**Hand-over after the visit to the exhibition operator**

They run visitor centres and trade halls, and want a humanoid robot that greets people at reception, talks with them and walks them to a room. Staff are short at peak hours, and a screen on a stand gets ignored. They and two sister firms would take 100 a year between them.

What they need:
- It meets adults roughly at eye level: between 1.45 and 1.8 m tall.
- It passes a 700 mm door opening with its arms hanging.
- No more than 50 kg, so that two people can lift it into a van.
- It walks beside a guest at 4 km/h on level indoor floors, 5 to 35 °C, with hall dust.
- It holds 3 kg on either arm with the forearm level. One hand must grip a bag's handle; the other only has to gesture.
- It sees people in front of it and the floor ahead, and it hears and speaks.
- Two hours of guiding on a charge. Budget 360 W on average. The supply is 48 V, because their chargers give 54.6 V, and it must charge without being opened.
- About 2,000 hours of work a year.
- One push by a steward takes power off every joint, with an emergency stop to ISO 13850.
- Their service hoist has a spreader for two M8 eye bolts, 90 mm apart.

Money: they will sign if our works cost stays near 35,000 euros. Tooling has to pay back within two years at this volume.

On our side it is the usual set-up for a machine builder of our size. We have an assembly hall, a paint booth, electronics benches and a machine shop with lathes and machining centres. Regular suppliers do castings, forgings, extrusions, sheet metal, welding, plastics moulding, 3D printing, rubber, gears, springs, circuit boards and surface treatment.

They would like to see a concept before their spring season.

**Design reasoning**

**What one leg has to carry**

I size the legs for the heaviest case the brief allows: 50 kg of robot plus 3 kg on each arm, 56 kg or 549 N. With the legs 260 mm apart, standing on one leg puts 549 × 0.13 = 71 N m on the hip's roll axis. Each leg does this about half the time, so the effective load is 71/√2 = 50 N m.

At the knee, a walking bend of 30° puts the joint 300 × sin 15° = 78 mm off the load line, which gives 43 N m. A crouch to 130° on both legs takes about 75 N m, but only in passing.

**How many joints the money buys**

Every driven joint costs a motor, a reducer, bearings and a board. Six axes in a leg let it place its foot freely. Four in an arm are enough to wave, point and carry. That makes 20. A moving neck, waist and wrists would add at least four more drives, and the robot can turn to a guest by stepping, so I leave them rigid. Five small linear actuators close the right hand. The left hand is a plain shape, since it only gestures.

One drive size for everything would be simplest to buy, but the hip's drive has a 112 mm flange and an arm is about 76 mm wide. I settle on three sizes with one layout: a frameless motor, two planetary stages, a crossed roller output bearing and the driver board at the back. With 90% efficiency they give:
- Large, for hip roll, hip pitch and knee: 2.6 N m × 24 × 0.9 = 56 N m continuous, 151 peak.
- Medium, for hip yaw: 28 and 86 N m.
- Small, for ankles and arms: 0.34 × 66 × 0.9 = 20 N m, 40 peak.

So the large drive covers 50 N m at the hip and 43 at the knee, and its peak covers the crouch. At the hip only a tenth is in hand, without the forces of walking, so the motor's heat at 35 °C has to be worked out.

Hip yaw needs little torque. Turning on one rubber sole takes about 549 × 0.6 × 0.065 = 21 N m. Its output bearing is the hard part, because the whole leg hangs on it. With hip roll and hip pitch both at peak it sees 151 × √2 = 214 N m. On a mean diameter of 58 mm that is 2 × 214/0.058 = 7.4 kN before any weight. I take a full-complement bearing of 9.8 kN static, whose rating the supplier must confirm, and make this one output flange of 42CrMo4. The others are 7075.

**Keeping weight out of the shin**

A drive on the knee axis is the obvious layout. Its bought insides alone weigh 0.85 kg. At 300 mm below the hip they add 0.076 kg m² to a swinging leg; at 137 mm they add 0.016. So the knee drive sits in mid-thigh and works through a crank, a link and a lever, both arms 44 mm. They form a parallelogram, which stays 25° from dead centre at both ends of the 130° range.

The price is link force: 151/(0.044 × sin 25°) = 8.1 kN. If the crank's pin simply overhung the middle of the output bearing by 23 mm, that bearing would see 8.1 + 2 × 187/68 = 13.6 kN against a rating of 8.7. I therefore give the crank a 20 mm journal that runs in the outer thigh plate, and the drive's share falls to 4.2 kN. The knee itself turns on two roller bearings of 10.2 kN, and the more heavily loaded one takes 5.9 of the link's force.

At the ankle, a medium drive on each axis would give 28 N m continuous. Two small drives higher in the shank, pulling two rods behind the ankle, give 40 N m when they pull together, with less than half the weight of bought parts. That holds 549 N at 74 mm ahead of the ankle, and the peak holds it at 147 mm; the toe is at 152. Opposed, they give 33 N m of roll, or 60 mm of offset on a foot 51 mm to each side.

**Arms and hand**

With the forearm level, 3 kg in the palm is 300 mm from the elbow: 8.8 N m, plus less than 6 from the forearm itself, which stays inside 20. At full level reach the shoulder sees 14.7 N m from the load and about 6 from the arm, just over its rating, so that is for moments only. Medium drives for pitch and roll would cure it, but the roll drive sits in the arm, and a 98 mm flange won't go in there.

A finger's actuator pushes 70 N on a lever of at least 5.8 mm, or 0.41 N m. A 3 kg bag shared by four fingers at 33 mm needs 0.24.

**Frames, skins and a hundred sets a year**

The main pieces of the legs and hips are milled from 7075. Castings would need a pattern for each shape and would still go on the mill for every bearing seat. Drive bodies are turned, so that the seats and spigots of a piece can share a chucking.

The torso could be a welded box, but welding pulls it out of true and it would need machining afterwards. I use two laser-cut 6061 plates, 3.42 mm thick, held 76 mm apart by milled blocks. The base, the bridge and the shoulder mounts have two dowels on each plate, one in a round hole and one in a slot, so a small error in their distance doesn't stop assembly.

For the skins, cost decides. The torso is about 370 mm wide, and printing, sanding and painting such shells a hundred times a year is slow work. The large painted covers of torso and head are therefore moulded in ABS, 3 mm thick with 1° of draft. In front, bought stand-offs bridge the long gaps to the frame, so the moulded bosses stay short. Small or awkward covers, such as ears, bezels and upper-arm shells, are printed in resin and need no mould.

**Power, cables and the stop**

Two hours at 360 W is 720 Wh, which is 48 V × 15 Ah. A thousand charges a year can cost a fifth of the capacity, so I take 720/0.8 = 900 Wh, or 19 Ah. The 5.7 kg pack stands low in the torso behind a hatch, and reaches 25 mm further back than one of 15 Ah would. The charging socket is on the back and takes 54.6 V. Two fans draw air in at the hatch and blow it out between the shoulders.

The stop button is on the back, where a steward walks. It turns the drive supply off electronically and drops a contactor as well; the computers stay on. One harness runs down each limb from drive to drive, with a loop over each leg joint from hip to knee and loose coils round shoulder pitch and arm yaw.

Two stereo cameras, in the forehead and at the waist, watch people and floor. Four microphones sit in the chin and two speakers in the back.

**Building and servicing it**

Each drive is built and tested on the bench. Its rear rotor bearing goes onto the bare shaft first, so that the force that presses it on doesn't pass through the front bearing's balls. Then come the pelvis with its roll drives, the legs, the torso on its waist post, the head, and the arms, each hung in its shoulder fork as one unit. Four screws free the hatch. For service the robot hangs on two lugs behind its neck.

**Against the brief**

- Height: met, 1.63 m.
- Door: met standing, about 560 mm with the arms straight down, and about 660 with them 8° out and the palms turned inward. The 70 or 20 mm left to each side must take its sway in walking, which is still to be worked out.
- Mass: 44.2 kg as specified, but to be checked with the brakes. It could end some 4 kg higher. That leaves 1.8 for ten brakes, or 0.18 each.
- 3 kg on either arm, forearm level: met by the joints' torque with the upper arm hanging; at full reach only for moments. The right hand's fingers have the force on paper, but their grip on a handle is to be tested. On the left the load has to hang or rest.
- 4 km/h: to be tested. On a 0.65 m leg that is about 100°/s at the hip, against 690 available.
- Seeing, hearing, speaking: to be tested. Looking level, the waist camera would see the floor only from about 2 m ahead, and a bag or small child nearer than that could bring the robot down. It therefore sits on a milled wedge that tilts it 30° down. With 25° of view below its axis, it sees the floor from 0.92/tan 55° = 0.64 m. What lies nearer stays unseen, so the stopping distance must be worked out. The speakers face backward, toward a guest who follows; one who stands in front hears them less directly. Greeting happens there, so they must move forward if they prove too faint.
- Two hours: to be tested. A new pack gives 48 × 19/360 = 2.5 h, and one that has lost a fifth gives 2.0 h with no reserve, and less at 5 °C, so it is to be changed before a year is out. The brakes' holding current has to fit into the 360 W.
- 48 V supply, charging closed: met, by a 48 V pack that charges at 54.6 V and a socket outside the hatch. It carries 10 A; the buyer must tell us the chargers' current.
- 5 to 35 °C, dust, 2,000 hours a year: to be tested, once the life of gears and bearings is worked out. The air inlet has no filter yet and must get one. The cables over hip yaw and knee bend to about three diameters, tighter than most highly flexible types allow, so their loops must grow or the supplier must confirm their life.
- One push cuts every joint: met, as the contactor feeds all 20 drives and the hand. Emergency stop to ISO 13850: missed, because the push itself makes a standing robot fall. The black shell behind the button must also turn yellow.
- Hoist: the threads fit, M8 and 90 mm apart. The slings pass behind the head only because the hanging robot leans forward, and their clearance is to be tested.
- Works cost and tooling payback: not costed, which must be done before any mould is ordered. Three shared drive sizes, the rigid neck, waist, wrists and left hand, the laser-cut torso and the printed small covers serve them.

The weakest point is that no joint has a brake. A normal switch-off waits until the robot has crouched or hangs, but an emergency stop lets a standing robot fall, so the steward must keep people clear. The drives of hip roll, hip pitch, knee and ankle must get spring-applied brakes, and a push must let the robot set both feet down before a safety timer cuts the power, as ISO 13850 allows. Brake size, the room for it, holding current and delay have to be worked out, and stops in mid-stride tested. Two smaller limits are left to the controller: ankle roll fades out toward the ends of the pitch, and the foot may not point down with the knee bent past 100°.

The model that follows has neither the brakes nor the delayed cut-off, and this holds up its release for any walk among guests.

design.py (build123d, millimetres) builds the pieces and their assembly, and ends with product, the parts list, where each made piece names the folder of its shop programs. Its other words: bodies: what moves as one, the first standing still; joins: how the copies of a body hold; joints: a tree, each at 0 in the pose drawn; loops: pins that close a linkage; couples: gears, screws, belts and cables; cables: drawn only; order: each copy with the way it comes from, and how far; show: about six seconds of the product at work; yearly: how many are made in a year; spec: the ratings, loads, sizes and flows of such a product; drives: what moves each axis; tools: tool points with their payload; balances: it walks, flies, swims or balances. Part 1 of 6:

FILE: design.py
"""Reception and guide humanoid: 1630 tall, 44 kg, 20 driven axes and five driven fingers. It looks toward -y; its left side is +x."""
import math
from bisect import bisect
from collections import defaultdict, namedtuple
from functools import cache
from itertools import accumulate

from build123d import *


# ---------------------------------------------------------------- Axes
HEIGHT = 1630
LEG_X = 130
HIP_ROLL_Z, HIP_YAW_Z, HIP_PITCH_Z, KNEE_Z, ANKLE_Z = 770, 724, 650, 350, 50
SHOULDER_X, SHOULDER_Z, SHOULDER_TILT = 237, 1300, 15
UPPER_ARM, FOREARM = 200, 230
ELBOW_AHEAD = 15  # the elbow's axis lies ahead of the arm's, so that the arm folds further
ARM_POSE = {"left": (0, 8, 0, 0), "right": (43, 8, 16, 128)}  # shoulder pitch, shoulder roll, arm yaw, elbow

# ---------------------------------------------------------------- Fits and fasteners
SLIP, GLUE = 0.04, 0.06  # play on the diameter
PRESS, WIDE_PRESS = 0.03, 0.08  # interference of pins in reamed holes, and of rings from 30 across
RING_FIT = 0.01  # by so much a rolling bearing's seats are tight
LEAD = 0.5  # lead-in chamfer
WALL, THIN_WALL, SEAM = 3, 2.5, 0.3  # of the covers; each cover stands back from a seam by SEAM
PITCH = {2: 0.4, 2.5: 0.45, 3: 0.5, 4: 0.7, 5: 0.8, 6: 1, 8: 1.25}
CLEAR = {2: 2.4, 2.5: 2.9, 3: 3.4, 4: 4.5, 5: 5.5, 6: 6.6}
CAP_HEAD = {2: (3.8, 1.5), 2.5: (4.5, 2), 3: (5.5, 2.5), 4: (7, 3), 5: (8.5, 4), 6: (10, 5)}  # diameter, key
SUNK_HEAD = {2.5: (5.6, 1.5), 3: (6.72, 2), 4: (8.96, 2.5), 5: (11.2, 3), 6: (13.44, 4)}
BUTTON_HEAD = {3: (5.7, 1.65, 2), 5: (9.5, 2.75, 3), 6: (10.5, 3.3, 4)}  # diameter, height, key
TAPPING_D, TAPPING_PILOT, BOSS_D = 2.9, 2.3, 9
DRAFT, STUD_D, WELL_D = 1, 6, 7  # of the moulded covers: degrees; a boss at its end; a screw's well at its floor
SHRINK_CLEAR = 3.8  # for M3 in the back shell, whose screws stand far apart: room for the moulding's shrinkage
TAPER = math.tan(math.radians(DRAFT))  # flanks, seams and undersides of these covers lean by so much
PILLARS = {"Chest yoke": 45, "Chest shield": 50, "Front surround": 30, "Visor": 25, "Face": 45}  # lengths of the stand-offs behind these covers
CLIP_WALL, CLIP_WIDE, GROMMET_LIP = 0.8, 8, 1.2  # of the cable clips; the thickness of a grommet's lips
BEARINGS = {"6800": (10, 19, 5), "6802": (15, 24, 5), "6805": (25, 37, 7), "6900": (10, 22, 6), "6901": (12, 24, 6), "NJ202": (15, 35, 11)}
KNEE_BEARING = "NJ202"  # a pair, with the inner rings' ribs outward, so that they locate the shank both ways

# ---------------------------------------------------------------- Drives
# A drive's axis is z; its output face lies at z = 0 and looks toward +z.
Drive = namedtuple("Drive", "name d length nose mount flange bolt_circle bolt bolt_angles out_d out_circle out_screw out_thread dowel dowel_length pilot "
                            "seal bearing_at bearing presser_circle ring gears key cover stator stator_bore stack hub rotor_bearing shaft_bore cap_circle dome board lead_hole")
Gears = namedtuple("Gears", "module ring suns planets faces")  # teeth of the ring; then for the output stage and the motor's stage: the sun's teeth, planets, face width
LARGE = Drive("Large", d=96, length=69, nose=2, mount=47, flange=112, bolt_circle=104, bolt=4, bolt_angles=range(0, 360, 45),
              out_d=64, out_circle=48, out_screw=6, out_thread=10, dowel=5, dowel_length=10, pilot=24, seal=72, bearing_at=6, bearing=(60, 76, 8), presser_circle=86,
              ring=81, gears=Gears(0.8, 90, (30, 18), (5, 3), (7.5, 4)), key=6, cover=82.5,
              stator=85, stator_bore=62, stack=18, hub=54, rotor_bearing="6802", shaft_bore=8, cap_circle=90.5, dome=70, board="Large", lead_hole=(-27.5, 13))
MEDIUM = Drive("Medium", d=80, length=66, nose=2, mount=40, flange=98, bolt_circle=89, bolt=5, bolt_angles=range(45, 360, 90),
               out_d=54, out_circle=36, out_screw=5, out_thread=9, dowel=4, dowel_length=8, pilot=16, seal=62, bearing_at=6, bearing=(50, 66, 8), presser_circle=71.5,
               ring=67, gears=Gears(0.5, 120, (40, 24), (5, 3), (7.5, 4)), key=5, cover=68.5,
               stator=70, stator_bore=50, stack=15, hub=43, rotor_bearing="6800", shaft_bore=6, cap_circle=75, dome=46, board="Small", lead_hole=(-22, 13))
SMALL = Drive("Small", d=58, length=62, nose=2, mount=6, flange=42, bolt_circle=52, bolt=3, bolt_angles=range(45, 360, 90),
              out_d=33, out_circle=24, out_screw=3, out_thread=7.5, dowel=3, dowel_length=8, pilot=12, seal=39, bearing_at=7, bearing=(30, 46, 8), presser_circle=None,
              ring=47, gears=Gears(0.35, 120, (24, 12), (4, 3), (8, 3.5)), key=4, cover=47.5,
              stator=48, stator_bore=34, stack=10, hub=28, rotor_bearing="6800", shaft_bore=6, cap_circle=53, dome=46, board="Small", lead_hole=(-17, 8))
OUT_ANGLES, CAP_ANGLES, PLANET_ANGLES, DOWEL_ANGLES, BOARD_ANGLES = range(30, 360, 60), range(45, 360, 90), (60, 180, 300), (0, 120, 240), (90, 270)
SPIGOT, COLLAR, SHIELD, CAP_WALL, CAP_END, BOARD_T = 2, 1.5, 2, 1.5, 1, 1.6
GEAR_CASE, GEAR_COVER_T, COIL_END = 15, 2.5, 1.75  # lengths along the axis; the coils stand out of the iron by COIL_END
PRESSER_LAP, PRESSER_GAP = 1.5, 0.1  # the presser flange is centred on the output bearing, and stands clear of the housing so that it clamps
O_RING, O_RING_GROOVE, WAVE_SPRING, CODE_WHEEL, MAGNET_ROD = 0.8, (1.1, 0.65), 0.5, 0.3, 1.5  # cord; wide, deep; fitted height; thickness; diameter
KEY_SCREW = {4: (2.5, 1.3, 6), 5: (3.5, 2, 8), 6: (4, 2.5, 8)}  # dog point: diameter, depth in the ring gear; the screw's length
DOWEL_PROUD, PLANET_PIN = 3.5, 6  # how far a dowel stands out of its hole; how far a planet's pin goes into its own
DOWEL_PLAY, DOWEL_SLIDE = 0.02, 0.5  # a dowel's play in the plate that it locates; the room to each side along a slot
LEAD_PADS = {"Large": (-25, 5, 2), "Small": (-14.8, 2.3, 1.1)}  # x, pitch and size of a board's holes for the motor's leads
THERMISTOR_PADS = {"Large": (-27.2, 2.3), "Small": (-17, 1.2)}  # x, +-y
PLUG_WINDOW = {"Large": (26, 19), "Small": (20, 11)}  # wide, and where it begins
TRUNK_D, BRANCH_D, TRUNK_LANE, CLAMP_HIGH, CLAMP_SCREW_Y = 7, 5, 3.7, 9, 11  # the limbs' cables; the clamp for two trunks side by side
SMALL_PLATE, SMALL_RING_R = 5, 31  # the plate that a small drive is bolted to

# ---------------------------------------------------------------- Pelvis and hips
ARCH_TOP, ARCH_UNDER, ARCH_FRONT, ARCH_LOBE_BACK, ARCH_SKIRT_Z = 874, 808, -80, -61, 822
LOBE_Z, LOBE_R = 764, 42
BEAM_HALF, BEAM_Z = 73, (835, 860)
ROLL_FACE_Y, CRADLE_PAD = 65, 10
PELVIS_FRONT_Y = (-70, -62)
PELVIS_REAR_Y = (ROLL_FACE_Y + LARGE.mount - 10, ROLL_FACE_Y + LARGE.mount)
ROLL_RING_R = 65
BEAM_SCREW_X, BEAM_DOWEL_X, BEAM_SCREW_Z = (-63, -21, 21, 63), (-49, 49), 847
ARCH_SCREWS = ((-52, -38), (52, -38), (-52, 74), (52, 74))
IMU_Y, IMU_SCREW_X = 72, 22
CRADLE_R, CRADLE_BOTTOM, CRADLE_LUG_Y = 49, 730, (-60, -49.5)
WAIST_D, WAIST_BORE, WAIST_PILOT, WAIST_CIRCLE, WAIST_ANGLES = 76, 44, 50, 62, range(30, 360, 60)

# ---------------------------------------------------------------- Legs; x counts outward from the leg's centre
KNEE_DRIVE_Z = 513
HIP_DRUM_D, HIP_DRUM_END_D, YOKE_HALF, YOKE_BLEND, YOKE_GAP = 116, 99, 27, 12, 72  # the drum round the pitch drive; its neck
INNER_PLATE, INNER_PLATE_LOW, OUTER_PLATE = (-46, -35), (-31, -24), (39, 46)
JOGGLE_Z = (418, 448, 452)
KNEE_FLANGE_X = -42
KNEE_CRANK_X, KNEE_LINK_X, KNEE_HEAD_X, KNEE_LEVER_X = (KNEE_FLANGE_X + LARGE.mount, 12.5), (13, 23), (-23.5, 37), (5, 31)
KNEE_ARM, KNEE_ARM_ANGLE = 44, 25  # crank and lever lean forward from upright when the leg is straight
KNEE_PIN = (-KNEE_ARM * math.sin(math.radians(KNEE_ARM_ANGLE)), KNEE_ARM * math.cos(math.radians(KNEE_ARM_ANGLE)))
KNEE_HUB_R, HIP_HUB_T, CRANK_PIN_D, TRUNNION_LIP = 22, 11, 16, 1.5
CRANK_JOURNAL_D = 20  # the crank's second bearing, in the outer thigh plate
THIGH_RIM = ((0, HIP_PITCH_Z, 45), (-3, 460, 60), (-13, 400, 42), (0, KNEE_Z, 33), (32, 429, -26), (0, KNEE_DRIVE_Z, 63), (3, 575, 60))
ROD_RELIEF = (49, 429, 80)  # y, z, diameter: room in the outer plate's rear edge for the upper rod end, with the knee fully bent
THIGH_WEB_Z, THIGH_WEB_SCREW_Y, THIGH_POST_Z = 578, (-32, 0, 32), 408
THIGH_COVER_Z = (392, 600)
THIGH_LUG = 10  # long
THIGH_COVER_SCREWS = {"front": ((-45, 580), (-56, 452)), "back": ((55, 585), (56, 548))}
ANKLE_DRIVE_Z = {"upper": 265, "lower": 190}
ANKLE_OUT_X, ROD_X, BALL_HALF = 29, 44, 8
ANKLE_ARM = (54, 15)  # from an ankle drive's axis to its rod, and from the ankle to the heel pins: back
ROD_PIN_D, ROD_PIN_HEAD, HEEL_EAR_T = 8, 1.5, 9
HEEL_EAR_SLOPE = 45  # degrees: the ears' front edges fall away, so that the shank passes them with the foot pointed and rolled
ROD_D, ROD_END_REACH, ROD_EYE_T, ROD_NUT_AT, THIN_NUT = 9, 30, 5.5, 17, 3.2
FORK_X, UPRIGHT_Y, CROSS_FLAT, PIN_D = (17, 24), (20, 32), 10, 10
SHIN_X, SHIN_SCREWS = 2, ((-27, 312), (-22, 135))
SOLE_T, FOOT_PLATE_TOP, TOE_Y, HEEL_Y, FOOT_HALF = 6, 16, -152, 73, 51
UPRIGHT_SCREWS, HEEL_SCREWS, FOOT_CAP_SCREWS = ((-16, -26), (16, -26)), ((-34, 27), (34, 27), (-34, 46), (34, 46)), ((-24, -62), (24, -62))
UPRIGHT_DOWELS, HEEL_DOWELS = ((-7, -26), (7, -26)), ((-34, 36.5), (34, 36.5))

# ---------------------------------------------------------------- Torso and head
FRAME_Y, FRAME_T = 38, 3.42  # the two frame plates stand on +-FRAME_Y
BASE_Z, BASE_HALF, BASE_SCREW_X, BASE_DOWEL_X = (895, 921), 80, (-68, -42, 42, 68), (-75, 75)
BRIDGE_Z, BRIDGE_HALF, BRIDGE_SCREW_X, BRIDGE_DOWEL_X = (1321, 1335), 70, (-60, -28, 28, 60), (-45, 45)
LUG_X, LUG_SCREW_Y, LUG_SIZE, EYE_Y, EYE_Z, EYE_BOSS_D = 45, 25, (18, 12), 71, 1360, 20  # threads for a hoist, behind the neck
BRACE_X, BRACE_Z, BRACE_T = 96, (945, 1135), 8
FLANK, MOUNT_T, MOUNT_HALF, MOUNT_SCREW_V, MOUNT_DOWEL_V = 66, 20, 34, 26, 17  # the torso's flank lies FLANK inboard of the shoulder roll axis
PANEL_T = 2.5
PITCH_FACE = FLANK + PANEL_T + SMALL_PLATE - SMALL.mount
PANEL_SCREWS = ((-34, 0), (34, 0))
BATTERY_SOCKET_AT = (-14, 1097)  # in its back, where a hand reaches it through the hatch
BATTERY_HALF, BATTERY_Y, BATTERY_TOP, BATTERY_SCREWS = 72, (-32, 87), 1111, ((-79, 985), (79, 985), (-79, 1090), (79, 1090))
COVER_SCREWS = {"Chest yoke": ((-98, 1262), (98, 1262), (-40, 1292), (40, 1292)), "Chest shield": ((-76, 1180), (76, 1180), (-70, 1015), (70, 1015)),
                "Front surround": ((-80, 942), (80, 942)), "Back yoke": ((-104, 1304), (104, 1304), (-135, 1246), (135, 1246)),
                "Back shell": ((-112, 1196), (112, 1196), (-56, 906), (56, 906)), "Battery hatch": ((-60, 1122), (60, 1122), (-79, 958), (79, 958))}
WAIST_SLOT, WAIST_SLOT_Z, WAIST_WINDOW, WAIST_CAMERA_Z = (110, 30, 5), 912, (82, 14, 2), 932  # wide, high, corner radius
WAIST_SCOOP = (122, 36, 6)  # what the window has widened to, 30 ahead of the camera
CAMERA, CAMERA_SCREW_X = (90, 30, 25), 22.5
CAMERA_TILT, CAMERA_WEDGE, WEDGE_SCREW_X = 30, (39, -10, 11, 9), 34  # degrees down; half width, bottom, top, thickness behind the camera's middle
MOTION_COMPUTER_Z, VISION_COMPUTER_Z, COMPUTER_SCREW, COMPUTER_FLOOR = 1040, 1185, 45, 4.6
SOCKET_X, SOCKET_HIGH, SOCKET_DEPTH = range(-36, 37, 12), 10, 8  # on each computer's top edge
POWER_BOARD, POWER_BOARD_Z, POWER_BOARD_SCREWS, STANDOFF = (130, 76), 1176, ((-59, -32), (59, -32), (-59, 32), (59, 32)), 7
POWER_SOCKETS = {"leg": (65, -18), "arm": (65, 13), "converter": (-20, 38), "bus": (0, 38), "stop": (-10, 16), "switch": (-38, 20),  # (x, up) from the board's middle
                 "charge": (45, 28), "coil": (27, 33), "chopper": (-35, -30), "minus": (-21, -30), "plus": (-7, -30), "contactor in": (21, -30), "contactor out": (35, -30)}
CONVERTER_Z, CONVERTER_SCREW_X = 1172, 42
FAN_X, FAN_Z, FAN_T, FAN_SCREW, DUCT, DUCT_WALL = 33, 1272, 15, 25, (130, 64), 2
VENT_WIDE, VENT_STEP = 5, 8
CONTACTOR_AT, CHOPPER_AT, SWITCH_BOX, SWITCH_BOX_SCREW = (81, 1248), (-81, 1248), (28, 38, 42), 24
SPEAKER_AT, SPEAKER_Y, SPEAKER, SPEAKER_SLOT = (88, 1167), 97, (32, 16), (2.5, 18)  # (x, z) of the left one; the plane of their rims; diameter, depth; wide, high
STOP_AT, POWER_BUTTON_AT, CHARGE_AT, BUTTON_PAD_Y = (0, 1175), (-46, 1178), (46, 1178), 117
BUTTON_HOLES = ((STOP_AT, 22.3), (POWER_BUTTON_AT, 16.2), (CHARGE_AT, 16.2))
NECK_D, NECK_BORE, NECK_TOP, NECK_FLANGE, NECK_CIRCLE, HEAD_CIRCLE = 40, 25, 1445, 64, 53, 32.5
NECK_COVER_SCREWS = ((-62, 19), (62, 19))  # (x, y) on the bridge
ARM_CABLE_AT, HIP_CABLE_AT, THIGH_CABLE_AT = (118.3, 1265.4), (40, 823), (44, 600)  # holes for cables
GROMMETS = {"Hip grommet": (18, 10, ((4, TRUNK_D), (-4, TRUNK_D))), "Thigh grommet": (18, 11, ((3, TRUNK_D), (-4, BRANCH_D))),  # hole, wall, (place, size) of each cable
            "Frame grommet": (14, FRAME_T, ((0, BRANCH_D),)), "Arm grommet": (10, THIN_WALL, ((0, BRANCH_D),))}
HEAD_SHEET, HEAD_UPRIGHT_Y, HEAD_CAMERA_Z, HEAD_SEAM_Y = FRAME_T, -27, 1589, -6
HEAD_CAMERA, HEAD_CAMERA_SPACER, LENSES, LENS_PROUD = (68, 14, 14), 30, ((-29, 8), (-9, 6), (9, 6), (29, 8)), 5.5  # wide, deep, high; (x, diameter)
VISOR_SCREWS, FACE_SCREWS, SKULL_SCREWS, SKULL_VENT_Z = ((-57.5, 1560), (57.5, 1560)), ((-20, 1480), (20, 1480)), ((-24, 1500), (24, 1500)), 1537
MICROPHONE_Y, MICROPHONE_X, MICROPHONE_BAR, PORT_D = -39, (-15, -5, 5, 15), (40, 10, 6), 1  # under the chin
EAR_LINE = ((57.5, 1445), (68.5, 1592))

# ---------------------------------------------------------------- Arms; z counts from the shoulder roll axis or the elbow
CHEEK_Y, CHEEK_T, CHEEK_R = SMALL.length / 2, 6, 33
FORK_BASE, FORK_HALF, CHEEK_SCREW, CHEEK_DOWEL = (48, 58), 22, 8, 16
BRACKET_FOOT, BRACKET_NECK, SHELL_SCREW_Y = (36, 49), (3, 14.5), 6
ARM_YAW_Z = -BRACKET_FOOT[1] - 52
ARM_SEAM_Z, ARM_CABLE_X, ARM_TIE_Z, COIL_X = -110, 5, (-70, -132), -61.3
ELBOW_BASE, ELBOW_SOCKET_Z, ELBOW_CHEEK_SCREWS, ELBOW_CHEEK_DOWELS, ELBOW_ROUND = (-42, -32), -62, (10, 26), (2, 34), 3
DRUM_WALL, DRUM_BACK, SLEEVE_ARCH = 2, 28, (-149, 46)  # the elbow's drum runs up behind into the sleeve; the top and radius of the arch in the sleeve's front
PAD_GROOVE_Z, PAD_GROOVE = range(-74, -49, 6), (1.5, 0.6)  # wide, deep
FOREARM_TUBE, FOREARM_PAD_Z, WRIST_DEPTH, WRIST_PLUG, WRIST_SEAT, FOREARM_SCREW_X = (25, 2), -80, 26, 19, 16, 23

# ---------------------------------------------------------------- Right hand; z runs from the wrist to the fingers, and the palm looks toward +y
PALM_HALF, PALM_WALL, PALM_END, HOOD_END, PALM_PLATE = 16, 2, 110, 122, (10.7, 13.7)
CUFF, CUFF_FLOOR, CUFF_SCREWS, WRIST_BOSS = (62, 38, 29), 2.5, ((17.5, 8), (-17.5, -8)), (22, 30)  # wide, deep, long
HAND_CONVERTER, HAND_BORE = (30, 11, 12), 6
# A digit is drawn about its knuckle, with y along it and x toward the palm; its angles count from y toward x.
Digit = namedtuple("Digit", "x y z lean carrier tip bend reach")  # its knuckle; bend: as it stands; reach: the ends of its range
Carrier = namedtuple("Carrier", "seat tail screws")  # the face that lies on the palm's plate; the actuator's pin; places along y
CARRIERS = {"Finger carrier": Carrier(9.2, (-6.5, -72), (-22, -58)), "Thumb carrier": Carrier(6.2, (-8, 72), (52, 63))}
TIPS = {"Fingertip": (41, 15.5, 0.8, -130), "Little fingertip": (35, 15.5, 0.8, -130), "Thumb tip": (48, 22, 1, -70)}  # long, wide, taper, angle of the link's pin
DIGITS = {"index": Digit(-26, 1.5, 119, -2, "Finger carrier", "Fingertip", 8, (0, 85)), "middle": Digit(-7, 1.5, 119, 1.5, "Finger carrier", "Fingertip", 8, (0, 85)),
          "ring": Digit(12, 1.5, 119, 5, "Finger carrier", "Fingertip", 8, (0, 85)), "little": Digit(31, 1.5, 119, 8.5, "Finger carrier", "Little fingertip", 8, (0, 85)),
          "thumb": Digit(-39, 4.5, 40, 0, "Thumb carrier", "Thumb tip", 35, (35, 80))}
PHALANX, FINGER_WIDE, KNUCKLE_R, JOINT_R, FINGER_ROUND, FINGER_SLOT = 33, 16, 8, 7, 2, 8.2
FINGER_CRANK, FINGER_LINK_ARM, FINGER_LINK_ANGLE, FINGER_WEB = (8, -132), 4.5, 125, (5, 9.5, 26.5)  # radius, angle; the web's x, and its ends along y
CARRIER_T, CARRIER_BAR, FINGER_LINK_T, FINGER_PIN, FINGER_PRESS, FINGER_PLAY, TIP_PLAY = 4.76, 6, 1.52, 2, 0.02, 0.03, 0.2
ACTUATOR, ACTUATOR_ROD, ACTUATOR_STROKE, ACTUATOR_FORCE = (12, 55), (4, 28), (66, 78), (70, 140)  # across, long; from eye to eye; rated and peak, N

# ---------------------------------------------------------------- Skins: z, half width, front, back, fullness
TORSO = [(877, 64, -46, 50, 2.6), (884, 88, -66, 71, 2.8), (895, 103, -80, 86, 3), (910, 112, -90, 98, 3), (932, 119, -98, 107, 3), (970, 123, -105, 113, 3),
         (1045, 130, -112, 119, 3), (1120, 139, -115, 121, 3), (1165, 147, -116, 120, 2.9), (1195, 156, -116, 118, 2.8), (1222, 175, -114, 115, 2.7),
         (1245, 189, -111, 112, 2.7), (1285, 187, -101, 103, 2.8), (1320, 176, -85, 88, 3), (1342, 157, -70, 74, 2.9), (1356, 131, -60, 65, 2.6),
         (1367, 107, -53, 58, 2.4), (1378, 86, -48, 53, 2.2), (1392, 64, -43, 47, 2.1), (1407, 49, -40, 43, 2), (1426, 38, -38, 39, 2)]
YOKE_ARC, NECK_LINE = ((0, 1206), (100, 1215), (196, 1239)), ((0, 1318), (45, 1321), (72, 1334), (106, 1364), (128, 1385))
SHIELD_BOTTOM, SHIELD_SIDE = (0, 1214, 240), ((55, 1041.5, 60), (236, 1128, -76), (345, 1240, 24), (330, 1290, 5))  # arcs (x, z, r) of its edge, drawn at CHEST_Y
CHEST_Y, SPINE_Y = -115, 60
SIDE_SEAM = ((0, 790), (0, 860), (2, 930), (3, 1000), (3, 1070), (2, 1140), (0, 1210), (0, 1440))  # (y, z)
YOKE_PROUD = 2.5
HATCH = (180, 228, 1029)  # wide, high, middle
HEAD = [(1427, 38, -60, 36, 2.4), (1433, 51, -73, 45, 2.5), (1446, 60, -82, 56, 2.6), (1470, 67, -87, 71, 2.6), (1510, 74, -90, 87, 2.5), (1545, 76, -90, 92, 2.4),
        (HEIGHT, 76, -90, 92, 2.4)]
FACE_BOTTOM, FACE_SIDE = (0, 1529, 85), ((20.5, 1475.5, 28), (48, 1590, 5))  # arcs (x, z, r) of its edge, drawn at FACE_Y
CROWN, FOREHEAD_WINDOW, FACE_Y, BROW_Z, BROW_R, NECK_HOLE = 70, (74, 30), -68, 1556, 105, NECK_D + 12
SHOULDER_SHELL = [(ARM_SEAM_Z + SEAM, 36, -36, 36, 2.3), (-80, 37.5, -38, 38, 2.5), (-52, 38, -39, 39, 3), (-25, 38, -39, 39, 4.5), (-6, 38, -39, 39, 6), (38, 38, -39, 39, 6)]
SHOULDER_INNER = (36, 33, 33, 33, 38, 38)  # it is flatter toward the armpit
ARM_SLEEVE = [(-163.5, 35, -35, 35, 3.2), (-148, 35, -35, 35, 3), (-128, 35.5, -35.5, 35.5, 2.5), (ARM_SEAM_Z - SEAM, 36, -36, 36, 2.3)]
FOREARM_SHELL = [(-FOREARM + SEAM, 24.5, -22, 22, 2.4), (-190, 26, -23, 24, 2.4), (-140, 29, -25, 27, 2.5), (FOREARM_PAD_Z, 30.7, -27, 28.6, 2.7), (ELBOW_BASE[0], 31.3, -19.5, 29.2, 3.2)]
SHIN = [(109, 18, -31, -12, 2.4), (116, 21, -36, -13, 2.4), (135, 24, -44, -19, 2.4), (175, 27.5, -55, -31, 2.5), (240, 28.5, -60, -32, 2.5), (290, 28, -57, -28, 2.5),
        (315, 24, -53, -23, 2.4), (335, 21, -48, -20, 2.3), (360, 20.5, -45, -19, 2.2)]  # for the shin, "back" is its widest line
FOOT = [(SOLE_T, FOOT_HALF + 0.3, TOE_Y - 0.3, HEEL_Y + 0.3), (18.6, FOOT_HALF, TOE_Y, HEEL_Y), (24, 49, -142, 70), (31, 45, -108, 66), (38, 40, -66, 60)]


# ================================================================ Sketches and features
X, Y, Z = Vector(1, 0, 0), Vector(0, 1, 0), Vector(0, 0, 1)
CUT, KEEP = Mode.SUBTRACT, Mode.INTERSECT
FAR = 400


def top(z):
    """Sketch plane (x, y); it extrudes upward."""
    return Plane.XY.offset(z)


def side(x):
    """Sketch plane (y, z); it extrudes toward +x."""
    return Plane.YZ.offset(x)


def front(y):
    """Sketch plane (x, z); it extrudes toward -y."""
    return Plane.XZ.offset(-y)


def span(pair):
    return abs(pair[1] - pair[0])


def frame(origin, z, x=None):
    """A place whose z axis points along z."""
    return Plane(origin, x_dir=x or (Y if abs(Vector(z).X) > 0.9 else X), z_dir=z).location


def circle_of(at, diameter, angles, z=0):
    return [at * Rot(0, 0, a) * Pos(diameter / 2, 0, z) for a in angles]


def square(u, v, half):
    return [(u + i * half, v + k * half) for i in (-1, 1) for k in (-1, 1)]


def pair(u, v, half):
    return [(u - half, v), (u + half, v)]


def flipped(places):
    return [p * Rot(180, 0, 0) for p in places]


def face_of(edges):
    face = Face(Wire(edges))
    return face if face.normal_at().Z > 0 else -face


def outline(*corners):
    """A polygon of (u, v) or (u, v, corner radius)."""
    points, runs = [Vector(c[0], c[1]) for c in corners], []
    for k, (corner, p) in enumerate(zip(corners, points)):
        a, b = (points[k - 1] - p).normalized(), (points[(k + 1) % len(points)] - p).normalized()
        r, half = corner[2] if len(corner) > 2 else 0, math.radians(a.get_angle(b)) / 2
        runs.append((p + a * (r / math.tan(half)), p + (a + b).normalized() * (r / math.sin(half) - r), p + b * (r / math.tan(half))) if r else (p,))
    edges = []
    for before, run in zip(runs[-1:] + runs, runs):
        edges += [Edge.make_line(before[-1], run[0])] if (run[0] - before[-1]).length > 1e-6 else []
        edges += [Edge.make_three_point_arc(*run)] if len(run) == 3 else []
    return face_of(edges)


def both_sides(*half):
    """The corners of a symmetric outline, from those of its right half."""
    return [*half, *((-c[0], *c[1:]) for c in reversed(half) if c[0])]


def oblong(u0, u1, v0, v1, r=0):
    return outline((u0, v0, r), (u1, v0, r), (u1, v1, r), (u0, v1, r))


def disc(u, v, diameter):
    return Pos(u, v) * Face(Wire.make_circle(diameter / 2))


def belt(*wheels, grow=0):
    """Arcs and tangents counter-clockwise round circles (u, v, r); a negative r is a hollow."""
    wheels, lines = [(Vector(u, v), r + grow) for u, v, r in wheels], []
    for (a, ra), (b, rb) in zip(wheels, wheels[1:] + wheels[:1]):
        turn = math.atan2((b - a).Y, (b - a).X) - math.acos((ra - rb) / (b - a).length)
        out = Vector(math.cos(turn), math.sin(turn))
        lines.append((a + out * ra, b + out * rb))
    edges = []
    for before, line in zip(lines[-1:] + lines, lines):
        edges += [Edge.make_tangent_arc(before[1], before[1] - before[0], line[0]), Edge.make_line(*line)]
    return face_of(edges)


def curve_through(half, *closing):
    """A symmetric spline through the points of its right half, closed by straight lines over the given corners."""
    points = [Vector(-u, v) for u, v in reversed(half[1:])] + [Vector(u, v) for u, v in half]
    corners = [points[-1], *(Vector(*c) for c in both_sides(*closing)), points[0]]
    whole = Edge.make_spline(points)
    spans = [Edge.make_spline([whole @ (k / 5), whole @ ((k + 0.5) / 5), whole @ ((k + 1) / 5)], [whole % (k / 5), whole % ((k + 1) / 5)]) for k in range(5)]
    return face_of([*spans, *(Edge.make_line(a, b) for a, b in zip(corners, corners[1:]))])


def fillet_corners(face, radius):
    """Rounds the sharp corners of a pocket for the cutter."""
    def sharp(v):
        a, b = [e.tangent_at(0 if (e @ 0 - Vector(v)).length < 1e-4 else 1) for e in face.edges() if min((e @ k - Vector(v)).length for k in (0, 1)) < 1e-4]
        return abs(a.dot(b)) < 0.999
    return face.fillet_2d(radius, [v for v in face.vertices() if sharp(v)])


def half_section(*corners):
    """Half the section of a round piece, from (diameter, z) or (diameter, z, chamfer)."""
    points, cut = [Vector(c[0] / 2, 0, c[1]) for c in corners], []
    for k, (corner, p) in enumerate(zip(corners, points)):
        near = (points[k - 1], points[(k + 1) % len(points)])
        cut += [p + (q - p).normalized() * corner[2] for q in near] if len(corner) > 2 else [p]
    return Face(Wire.make_polygon(cut))


def round_solid(*corners):
    return Solid.revolve(half_section(*corners), 360, Axis.Z)


def sink(places, *steps):
    """Cuts a round hole of (diameter, depth) steps at each place, against its z axis."""
    corners = [(d, -depth) for d, depth in steps]
    with Locations(*places):
        add(round_solid((0, corners[0][1]), *corners, *([(0, corners[-1][1])] if corners[-1][0] else [])), mode=CUT, clean=False)


def holes(places, d, depth, lead=0):
    sink(places, *([(d + 2 * lead, 0)] if lead else []), (d, lead), (d, depth))


def tapped(places, d, depth, through=False, runout=3):
    """Threads, drawn at their major diameter; a blind one runs on as its core hole."""
    core, floor = d - PITCH[d], depth + runout * PITCH[d]
    sink(places, (d, 0), (d, depth), *([] if through else [(core, depth), (core, floor), (0, floor + 0.18 * core)]))


def reamed(places, d, depth):
    """Blind holes for pins; the drill runs on past the reamer."""
    core = round(d - 0.2, 1)
    sink(places, (d, 0), (d, depth), (core, depth), (core, depth + 1), (0, depth + 1 + 0.18 * core))


def countersunk(places, d, depth):
    head = SUNK_HEAD[d][0]
    sink(places, (head, 0), (CLEAR[d], (head - CLEAR[d]) / 2), (CLEAR[d], depth))


def counterbored(places, d, depth, seat):
    wide = CAP_HEAD[d][0] + 1
    sink(places, (wide, 0), (wide, seat), (CLEAR[d], seat), (CLEAR[d], depth))


def dowel_seats(size, places):
    """Blind holes that grip dowels of a drive's size; the dowels locate a plate that is screwed to this face."""
    reamed(places, size.dowel - PRESS, size.dowel_length - DOWEL_PROUD)


def dowel_holes(size, places, depth):
    holes(places, size.dowel + DOWEL_PLAY, depth)


def hole_and_slot(size, places, depth):
    """For a pair of dowels: the first has a round hole, and the second a slot that points at it, so that their distance is free."""
    (first, second), r = places, (size.dowel + DOWEL_PLAY) / 2
    dowel_holes(size, [first], depth)
    along = Plane(second.position, x_dir=second.position - first.position, z_dir=Plane(second).z_dir)
    extrude(along * oblong(-r - DOWEL_SLIDE, r + DOWEL_SLIDE, -r, r, r), -depth, mode=CUT)


def seats(name):
    """Shaft, bore and width for a rolling bearing."""
    bore, outside, width = BEARINGS[name]
    return bore + RING_FIT, outside - RING_FIT, width


def bearing_seat(places, name, depth, sunk=0):
    """A seat for the outer ring, with a lip behind it that clears the inner ring."""
    bore, outside, width = seats(name)
    sink(places, (outside + 2 * LEAD, 0), (outside, LEAD), (outside, sunk + width), (round(outside - 4), sunk + width), (round(outside - 4), depth))


def output_holes(drive, at, grip, sunk=False, pilot=None):
    """What a link needs where it sits on a drive's output: pilot, screw holes, and holes for the dowels that carry the torque."""
    screws = circle_of(at, drive.out_circle, OUT_ANGLES, grip)
    countersunk(screws, drive.out_screw, grip) if sunk else holes(screws, CLEAR[drive.out_screw], grip)
    holes(flipped([at]), drive.pilot, pilot or grip, LEAD)
    holes(flipped(circle_of(at, drive.out_circle, DOWEL_ANGLES)), drive.dowel + 0.02, grip)


def mounting_holes(drive, at, depth=SMALL_PLATE, thread=None):
    """What a link needs to carry a drive whose output face is at the given place."""
    face = at * Pos(0, 0, -drive.mount)
    if drive is SMALL:
        holes(flipped([face]), drive.flange, depth, LEAD)
        countersunk(circle_of(face, drive.bolt_circle, drive.bolt_angles, depth), drive.bolt, depth)
    else:
        holes(flipped([face]), drive.d, depth, LEAD)
        tapped(flipped(circle_of(face, drive.bolt_circle, drive.bolt_angles)), drive.bolt, thread or depth, through=not thread)


def mirrored(shape, plane=Plane.YZ):
    with BuildPart() as piece:
        add(mirror(shape, plane, mode=Mode.PRIVATE), clean=False)
    return piece.part


# ================================================================ Lofted skins
def section(z, x0, x1, y0, y1, n, mid, taper=0):
    """The level outline at z: x0 to x1 wide at y = mid, y0 to y1 deep. n: 2 is an ellipse, 6 nearly square. taper: a mould's draft to both sides of mid."""
    x, half, edges = (x0 + x1) / 2, (x1 - x0) / 2, []
    for deep in (y1 - mid, y0 - mid):
        turns = [k * math.pi / 400 for k in range(401)]
        rise = [abs(math.sin(t)) ** (2 / n) if 0 < k < 400 else 0 for k, t in enumerate(turns)]
        fine = [(x + (half - abs(deep) * r * taper) * math.copysign(abs(math.cos(t)) ** (2 / n), math.cos(t)), mid + deep * r) for t, r in zip(turns, rise)]
        run = [0, *accumulate(math.dist(a, b) for a, b in zip(fine, fine[1:]))]
        spots = [(bisect(run, s := run[-1] * k / 14) - 1, s) for k in range(1, 14)]
        points = [fine[0], *([p + (q - p) * (s - run[i]) / (run[i + 1] - run[i]) for p, q in zip(fine[i], fine[i + 1])] for i, s in spots), fine[-1]]
        ways = [Vector(-taper, math.copysign(1, way * deep), 0) * run[-1] / 14 for way in (1, -1)]
        edges.append(Edge.make_spline([Vector(*p, z) for p in points], ways, parameters=list(range(15)), scale=False))
    return Wire(edges)


def closing(row, depth, how):
    """Rows that close an end over depth, as a "dome" or as a "barrel" about y."""
    z, x0, x1, y0, y1, n, mid = row
    x, rows = (x0 + x1) / 2, []
    for f in (0.12, 0.2, 0.3, 0.4, 0.5, 0.6, 0.7, 0.8, 0.87, 0.93, 0.97, 0.99, 1):
        fy = f if how == "dome" else 1
        rows.append((z + depth * (1 - math.sqrt(1 - f * f)), x + (x0 - x) * f, x + (x1 - x) * f, mid + (y0 - mid) * fy, mid + (y1 - mid) * fy, n, mid))
    return rows


def evened(rows, step):
    """Rows at even steps, on curves that pass through the given ones and never overshoot them."""
    steps = [math.hypot(b[0] - a[0], max(abs(v - u) for u, v in zip(a[1:5], b[1:5]))) for a, b in zip(rows, rows[1:])]
    rates = [[(v - u) / h for u, v in zip(a, b)] for a, b, h in zip(rows, rows[1:], steps)]
    slopes = [rates[0], *([2 * p * q / (p + q) if p * q > 0 else 0 for p, q in zip(a, b)] for a, b in zip(rates, rates[1:])), rates[-1]]
    out, count = [], min(max(round(sum(steps) / step), 6), 44)
    for i in range(count):
        s, k = i * sum(steps) / (count - 1), 0
        while k < len(steps) - 1 and s > steps[k]:
            s, k = s - steps[k], k + 1
        t, h = s / steps[k], steps[k]
        out.append([(1 + 2 * t) * (1 - t) ** 2 * a + t * (1 - t) ** 2 * h * p + t * t * (3 - 2 * t) * b + t * t * (t - 1) * h * q
                    for a, b, p, q in zip(rows[k], rows[k + 1], slopes[k], slopes[k + 1])])
    return out


def skin(rows, wall=0, start=None, end=None, past=(1, 1), step=10, taper=0):
    """A smooth solid along z through rows (z, x0, x1, y0, y1, n, mid). With wall: the room inside, which runs past each open end.
    start, end: (depth, how) rounds that end off."""
    if wall:
        def slope(k, i):
            a, b = rows[max(k - 1, 0)], rows[min(k + 1, len(rows) - 1)]
            return (b[i] - a[i]) / (b[0] - a[0])
        rows = [(r[0], *(r[i] + wall * math.hypot(1, slope(k, i)) * (1 if i % 2 else -1) for i in range(1, 5)), *r[5:]) for k, r in enumerate(rows)]
    for way, how, beyond in ((1, start, past[0]), (-1, end, past[1])):
        first, *rest = rows[::way]
        first = (first[0] + way * (wall if how else -beyond * bool(wall)), *first[1:])
        rows = ((closing(first, way * (how[0] - wall), how[1]) if how else [first]) + rest)[::way]
    return Solid.make_loft([section(*r, taper) for r in evened(rows, step)])


def centred(rows, mid=0):
    return [(z, -half, half, y0, y1, n, mid) for z, half, y0, y1, n in rows]


def prism(sketch, depth):
    return Solid.extrude(sketch, sketch.normal_at() * depth)


def posts(places, d, length, draft=0):
    """Round bosses that stand on the places and run against their z axes."""
    post = Solid.make_cone(d / 2 + length * math.tan(math.radians(draft)), d / 2, length) if draft else Solid.make_cylinder(d / 2, length)
    return [p * Pos(0, 0, -length) * post for p in places]


def within(shapes, form):
    return [solid for shape in shapes for solid in (shape & form).solids()]


def studs(places, length, form, floor):
    """Moulded bosses for screws, or for stand-offs of some length, at the places. They end in the solid form, and their holes in floor."""
    ends = [p * Pos(0, 0, -length) for p in places]
    add(within(posts(ends, STUD_D, 28, DRAFT), form), clean=False)
    add(within(posts([p * Pos(0, 0, 1) for p in ends], TAPPING_PILOT + 0.15, 29, -0.6), floor), mode=CUT, clean=False)


def drafted(shape_at, seam):
    """A solid through the sketch shape_at(0) in the plane of a seam, and shape_at(d) to each side of it, d being what the draft gives there."""
    return Solid.make_loft([front(seam + y) * shape_at(abs(y) * TAPER).outer_wire() for y in (-150, 0, 150)], ruled=True)


def under(z, seam):
    """What the draft takes off a cover's flat underside."""
    return drafted(lambda d: oblong(-150, 150, z - 30, z + d + 0.05), seam)


def well_pins(places, grow=0):
    return posts([p * Pos(0, 0, WALL * (grow / 2 - 1)) for p in places], WELL_D + 2 * grow, 130, DRAFT)


def wells(places, form, clear=CLEAR[3]):
    """Hollow bosses from the places out to the wall, down which screws are put in from outside."""
    add(within(well_pins(places, 2), form), clean=False)
    add(well_pins(places), mode=CUT, clean=False)
    holes(places, clear, WALL)


# ================================================================ Torso covers
def shoulder_frame(s):
    """On the shoulder roll axis, with x along the pitch axis; s is 1 on the left and -1 on the right."""
    return Pos(s * SHOULDER_X, 0, SHOULDER_Z) * Rot(0, -s * SHOULDER_TILT, 0)


def on_frame(points, way, lift=0):
    """Places on the outer face of the front (way -1) or rear (way 1) frame plate, looking away from it."""
    return [frame((x, way * (FRAME_Y + FRAME_T + lift), z), Y * way) for x, z in points]


@cache
def torso_form(inset=0, proud=0):
    """proud: by so much the chest stands forward."""
    rows = centred([(z, half, y0 - proud * min(max((1330 - z) / 85, 0), 1), y1, n) for z, half, y0, y1, n in TORSO])
    return skin(rows, inset, past=(-inset, 1), step=15, taper=TAPER) - under(TORSO[0][0] + inset, 0.1)


def beyond_flanks(depth=0):
    return [shoulder_frame(s) * drafted(lambda d: oblong(*sorted((-s * (FLANK + depth + d), 0)), -90, 90), 0.1) for s in (1, -1)]


@cache
def flank_opening():
    """Seen along the left shoulder's pitch axis."""
    plane = side(-FLANK - PANEL_T)
    return plane.to_local_coords(((plane * oblong(-100, 100, -80, 90)) & (shoulder_frame(1).inverse() * torso_form(WALL + 0.8))).face())


@cache
def torso_shell(proud):
    """The whole skin, open at the waist and where the flanks are flat."""
    with BuildPart() as shell:
        add(torso_form(0, proud), clean=False)
        add(torso_form(WALL, proud), mode=CUT, clean=False)
        add(beyond_flanks(), mode=CUT, clean=False)
        for s in (1, -1):
            extrude(shoulder_frame(s) * (side(-s * FLANK) * flank_opening()), PANEL_T, dir=Plane(shoulder_frame(s)).x_dir * -s, mode=CUT, clean=False)
        extrude(top(TORSO[0][0] - 1) * disc(0, 0, WAIST_D + 2), WALL + 2.5, mode=CUT, clean=False)
    return shell.part


def above(line, shift):
    """The room over one of the yoke's edges, which draw apart toward the chest and the back."""
    way = 1 if line is NECK_LINE else -1
    return drafted(lambda d: curve_through([(x, z + shift + way * d) for x, z in line], (line[-1][0], HEIGHT)), 0.1)


def shield_outline(grow):
    return belt(SHIELD_BOTTOM, *SHIELD_SIDE, *((-x, z, r) for x, z, r in reversed(SHIELD_SIDE)), grow=grow)


def beyond_seam(way, gap):
    seam = [(y + way * gap, z) for y, z in SIDE_SEAM]
    return prism(side(-FAR) * outline(*seam, (way * 200, seam[-1][1]), (way * 200, seam[0][1])), 2 * FAR)


@cache
def torso_half(way, proud):
    return torso_shell(proud) & beyond_seam(way, SEAM)


def torso_yoke(way, proud=0):
    return (torso_half(way, proud) & above(YOKE_ARC, SEAM)) - above(NECK_LINE, -SEAM)


@cache
def below_yoke(way):
    return torso_half(way, 0) - above(YOKE_ARC, -SEAM)


def cover_seats(name, way):
    """Where a cover's bosses stand on the front (way -1) or rear (way 1) frame plate."""
    return flipped(on_frame(COVER_SCREWS[name], way))


def chest_studs(name, proud=0):
    studs(cover_seats(name, -1), PILLARS[name], torso_form(WALL / 2, proud), torso_form(WALL - 0.5, proud))


def make_chest_yoke():
    with BuildPart() as yoke:
        add(torso_yoke(-1, YOKE_PROUD), clean=False)
        chest_studs("Chest yoke", YOKE_PROUD)
    return yoke.part


def vents(count, x, z, wide, high, step=VENT_STEP):
    """A row of upright slots in the back."""
    with Locations(*[(x + (k - (count - 1) / 2) * step, 0, z) for k in range(count)]):
        add(prism(front(150) * oblong(-wide / 2, wide / 2, -high / 2, high / 2), 90), mode=CUT, clean=False)


def fan_screws():
    return [p for x, z in pair(0, FAN_Z, FAN_X) for p in square(x, z, FAN_SCREW)]


def make_fan_duct():
    """It lies on both fans and ends at the back yoke's slots, so that they draw fresh air in at the hatch."""
    y, (wide, high) = FRAME_Y + FRAME_T + FAN_T, DUCT
    with BuildPart() as duct:
        extrude(front(y) * oblong(-wide / 2, wide / 2, FAN_Z - high / 2, FAN_Z + high / 2, 4), -70)
        extrude(front(y + DUCT_WALL) * oblong(DUCT_WALL - wide / 2, wide / 2 - DUCT_WALL, FAN_Z - high / 2 + DUCT_WALL, FAN_Z + high / 2 - DUCT_WALL, 2), -70, mode=CUT)
        holes(on_frame(pair(0, FAN_Z, FAN_X), 1, FAN_T + DUCT_WALL), 57, DUCT_WALL)
        holes(on_frame(fan_screws(), 1, FAN_T + DUCT_WALL), CLEAR[3], DUCT_WALL)
        add(torso_form(WALL + 0.6), mode=KEEP, clean=False)
    return duct.part


def make_back_yoke():
    with BuildPart() as yoke:
        add(torso_yoke(1), clean=False)
        wells(cover_seats("Back yoke", 1), torso_form(WALL / 2))
        vents(15, 0, FAN_Z, VENT_WIDE, 50)  # air outlet, over the fans' duct
    return yoke.part


def fanned(region, at=CHEST_Y, apex=SPINE_Y, ahead=10):
    """A solid through a region that is drawn at y = at. It narrows toward an upright line behind, so that its sides cut a rounded skin squarely."""
    narrowed = {y: Matrix([[(apex - y) / (apex - at), 0, 0, 0], [0, 1, 0, 0], [0, 0, 1, 0]]) for y in (apex - 50, at - ahead)}
    return Solid.make_loft([front(y) * region.face().outer_wire().transform_geometry(matrix) for y, matrix in narrowed.items()], ruled=True)


def make_chest_shield():
    with BuildPart() as shield:
        add(below_yoke(-1) & fanned(shield_outline(0)), clean=False)
        chest_studs("Chest shield")
    return shield.part


def centred_oblong(size, z, grow=0):
    wide, high, r = size
    return oblong(-wide / 2 - grow, wide / 2 + grow, z - high / 2 - grow, z + high / 2 + grow, r + grow)


def waist_slot(grow=0):
    return centred_oblong(WAIST_SLOT, WAIST_SLOT_Z, grow)


def waist_opening(grow):
    back = -FRAME_Y - FRAME_T - CAMERA[1] - 0.5
    return Solid.make_loft([front(back - deep) * waist_slot(grow + (deep - 25) * TAPER).outer_wire() for deep in (0, 40)], ruled=True)


def make_front_surround():
    """It is glued to the chest shield all along, so that the two make one panel."""
    with BuildPart() as surround:
        add(below_yoke(-1), clean=False)
        for room in (fanned(shield_outline(0.05)), waist_opening(0)):
            add(room, mode=CUT, clean=False)
        chest_studs("Front surround")
    return surround.part


def wedge_face():
    """Where the waist camera's back lies on its wedge, in the wedge's frame."""
    return Pos(0, 0, CAMERA_WEDGE[3]) * Rot(CAMERA_TILT, 0, 0)


def waist_camera_at():
    return on_frame([(0, WAIST_CAMERA_Z)], -1)[0] * wedge_face()


def make_waist_bezel():
    """The scoop through which the waist camera looks: roof, sill and sides slope in from the skin to its window."""
    at, deep = waist_camera_at(), CAMERA[1]
    with BuildPart() as bezel:
        add(waist_opening(-0.05))
        loft([at * Pos(0, 0, deep + ahead) * centred_oblong(size, 0) for ahead, size in ((-1, WAIST_WINDOW), (2, WAIST_WINDOW), (30, WAIST_SCOOP))], ruled=True, mode=CUT)
        add(torso_form(), mode=KEEP, clean=False)
        add(prism(at * Pos(0, 0, deep + 0.5) * oblong(-100, 100, -100, 100), 100), mode=KEEP, clean=False)  # it ends ahead of the tilted camera
    return bezel.part


def hatch_opening(grow):
    (wide, high, middle), sizes = HATCH, ((y, grow + (y - 100) * TAPER) for y in (60, 130))
    return Solid.make_loft([front(y) * oblong(-wide / 2 - g, wide / 2 + g, middle - high / 2 - g, middle + high / 2 + g, 8 + g).outer_wire() for y, g in sizes], ruled=True)


def button_pads(wider, sunk=0):
    return [pad for (x, z), d in BUTTON_HOLES for pad in posts([frame((x, BUTTON_PAD_Y + 4 - sunk, z), Y)], d + wider, 14, DRAFT)]


def speaker_seats():
    return [frame((x, SPEAKER_Y, z), -Y) for x, z in pair(0, SPEAKER_AT[1], SPEAKER_AT[0])]

def speaker_collars():
    """Square ducts from the speakers' rims to the wall."""
    def duct(at, half, draft):
        return Solid.extrude_taper(at * oblong(-half, half, -half, half), axis_of(at) * 25, draft)
    return [duct(at, SPEAKER[0] / 2 - 1.5, -DRAFT) - duct(at, SPEAKER[0] / 2 - 3.5, DRAFT) for at in flipped(speaker_seats())]


def make_back_shell():
    with BuildPart() as shell:
        add(below_yoke(1) - hatch_opening(SEAM), clean=False)
        wells(cover_seats("Back shell", 1), torso_form(WALL / 2), SHRINK_CLEAR)
        add([pad - torso_form(WALL + 1) for pad in button_pads(14)], clean=False)
        add(button_pads(9, 4), mode=CUT, clean=False)
        for (x, z), d in BUTTON_HOLES:
            holes([frame((x, BUTTON_PAD_Y + 4, z), Y)], d, 4)
        for x, z in pair(0, SPEAKER_AT[1], SPEAKER_AT[0]):
            vents(4, x, z, *SPEAKER_SLOT, step=5)
        add(within(speaker_collars(), torso_form(WALL / 2)), clean=False)
    return shell.part


def make_battery_hatch():
    with BuildPart() as hatch:
        add(torso_half(1, 0) & hatch_opening(-SEAM), clean=False)
        wells(cover_seats("Battery hatch", 1), torso_form(WALL / 2))
        vents(17, 0, 965, VENT_WIDE, 60)  # air inlet
    return hatch.part


def neck_cover_screws(lift=0):
    return [Pos(x, y, BRIDGE_Z[1] + lift) for x, y in NECK_COVER_SCREWS]


def make_neck_cover():
    with BuildPart() as neck:
        add(torso_shell(0) & above(NECK_LINE, SEAM), clean=False)
        wells(flipped(neck_cover_screws()), torso_form(WALL / 2))
        holes([Pos(x, y, EYE_Z + 20) for x, y in pair(0, EYE_Y, LUG_X)], EYE_BOSS_D + 2, 55)  # for the lifting lugs
    return neck.part


def panel_screws(x):
    return [frame((x, y, z), X) for y, z in PANEL_SCREWS]


def make_left_flank():
    """The flat black flank round a shoulder, in its shoulder's frame."""
    with BuildPart() as panel:
        extrude(side(-FLANK) * flank_opening().transform_geometry(Matrix([[0.99, 0, 0, 0], [0, 0.99, 0, 0], [0, 0, 1, 0]])), PANEL_T, dir=-X)
        holes([frame((-FLANK, 0, 0), X)], SMALL.d + 2, PANEL_T)
        holes(panel_screws(-FLANK), CLEAR[3], PANEL_T)
        extrude(side(-FLANK) * oblong(-11, 5, 20, MOUNT_HALF + 8, 4), PANEL_T, dir=-X, mode=CUT)  # for the arm's cable
    return panel.part


def make_right_flank():
    return mirrored(make_left_flank())


# ================================================================ Head covers
@cache
def head_form(inset=0):
    form = skin(centred(HEAD, HEAD_SEAM_Y), inset, end=(CROWN, "dome"), past=(-inset, 0), step=9, taper=TAPER)
    return form & drafted(lambda d: oblong(-150, 150, HEAD[0][0] + inset + 0.05 + d, HEIGHT - inset - 0.6 - d), HEAD_SEAM_Y)


def between_ears(inset):
    (x0, z0), (x1, z1) = EAR_LINE
    low, high = (x0 - inset + (x1 - x0) * (z - z0) / (z1 - z0) for z in (1400, 1650))
    return drafted(lambda d: outline(*both_sides((low - d, 1400), (high - d, 1650))), HEAD_SEAM_Y)


@cache
def head_shell():
    with BuildPart() as shell:
        add(head_form() & between_ears(0), clean=False)
        add(head_form(WALL) & between_ears(2), mode=CUT, clean=False)
        extrude(top(HEAD[0][0] - 1) * disc(0, HEAD_SEAM_Y, NECK_HOLE), WALL + 2.5, mode=CUT, clean=False)
    return shell.part


def on_head_frame(points, y, way):
    return [frame((x, y, z), Y * way) for x, z in points]


def microphone_seat():
    """On the floor of the chin, which leans by the draft."""
    return Pos(0, HEAD_SEAM_Y, HEAD[0][0] + WALL + 0.05) * Rot(-DRAFT, 0, 0) * Pos(0, MICROPHONE_Y - HEAD_SEAM_Y, 0)


def microphone_ports():
    return flipped([microphone_seat() * Pos(x, 0, -WALL - 0.5) for x in MICROPHONE_X])


@cache
def visor_moulding():
    with BuildPart() as visor:
        add(within([head_shell()], prism(front(HEAD_SEAM_Y - SEAM) * oblong(-100, 100, 1400, 1650), 120)), clean=False)
        add(within([face_window(3)], head_form(1.5) - head_form(WALL + 1.5)), clean=False)  # a ledge for the face
        add(face_window(0) - head_form(WALL), mode=CUT, clean=False)
        add(face_window(-3), mode=CUT, clean=False)
        extrude(front(-40) * forehead_window(0), 70, mode=CUT, clean=False)
        studs(on_head_frame(VISOR_SCREWS, HEAD_UPRIGHT_Y, 1), PILLARS["Visor"], head_form(WALL - 1), head_form(WALL - 0.3))
    return visor.part


def make_visor():
    """The front of the head: crown, chin, and the frame round the face."""
    with BuildPart() as visor:
        add(visor_moulding(), clean=False)
        holes(microphone_ports(), PORT_D, WALL + 1)
    return visor.part


def face_window(grow):
    """The face: upright sides that close in a round U, and a brow that dips in the middle."""
    sides = belt(FACE_BOTTOM, *both_sides(*FACE_SIDE), grow=grow)
    brow = posts([frame((0, -100, BROW_Z + BROW_R), -Y)], 2 * (BROW_R - grow), 80, DRAFT)
    return fanned(sides, FACE_Y, 20, 30) - brow


def forehead_window(grow):
    return Pos(0, HEAD_CAMERA_Z) * Face(Wire.make_ellipse(FOREHEAD_WINDOW[0] / 2 + grow, FOREHEAD_WINDOW[1] / 2 + grow))


def make_face():
    """A glossy shield of dark-tinted polycarbonate that wraps round the head, flush with it. Two bosses hold the chin to the head frame."""
    with BuildPart() as face:
        add(face_window(-SEAM))
        add(head_form(), mode=KEEP, clean=False)
        add(head_form(WALL), mode=CUT, clean=False)
        studs(on_head_frame(FACE_SCREWS, HEAD_UPRIGHT_Y, 1), PILLARS["Face"], head_form(WALL - 1), head_form(WALL + 1.5))
    return face.part


def make_forehead_bezel():
    """The camera lies in its back, and the two stereo lenses end flush with its face."""
    (wide, deep, high), z = HEAD_CAMERA, HEAD_CAMERA_Z
    floor = HEAD_UPRIGHT_Y - HEAD_CAMERA_SPACER - deep - SEAM
    with BuildPart() as bezel:
        extrude(front(floor + 5) * forehead_window(-0.05), 30)
        add(head_form(0.6), mode=KEEP, clean=False)
        extrude(front(floor + 5) * oblong(-wide / 2 - SEAM, wide / 2 + SEAM, z - high / 2 - SEAM, z + high / 2 + SEAM, high / 2 + SEAM), 5, mode=CUT, clean=False)
        for x, d in (LENSES[0], LENSES[-1]):
            holes(on_head_frame([(x, z)], floor, 1), d + 2 * SEAM, 20)
        extrude(front(floor) * oblong(-21, 21, z - high / 2 - SEAM, z + high / 2 + SEAM, 4), 20, mode=CUT, clean=False)
    return bezel.part


def make_skull():
    """The back of the head."""
    with BuildPart() as skull:
        add(within([head_shell()], prism(front(120) * oblong(-100, 100, 1400, 1650), 120 - HEAD_SEAM_Y - SEAM)), clean=False)
        wells(on_head_frame(SKULL_SCREWS, HEAD_UPRIGHT_Y + HEAD_SHEET, -1), head_form(WALL / 2))
        vents(8, 0, SKULL_VENT_Z, 3, 40)  # for the camera's heat
    return skull.part


EAR_SEAT = frame((EAR_LINE[0][0], 0, EAR_LINE[0][1]), (EAR_LINE[1][1] - EAR_LINE[0][1], 0, EAR_LINE[0][0] - EAR_LINE[1][0]), Y)
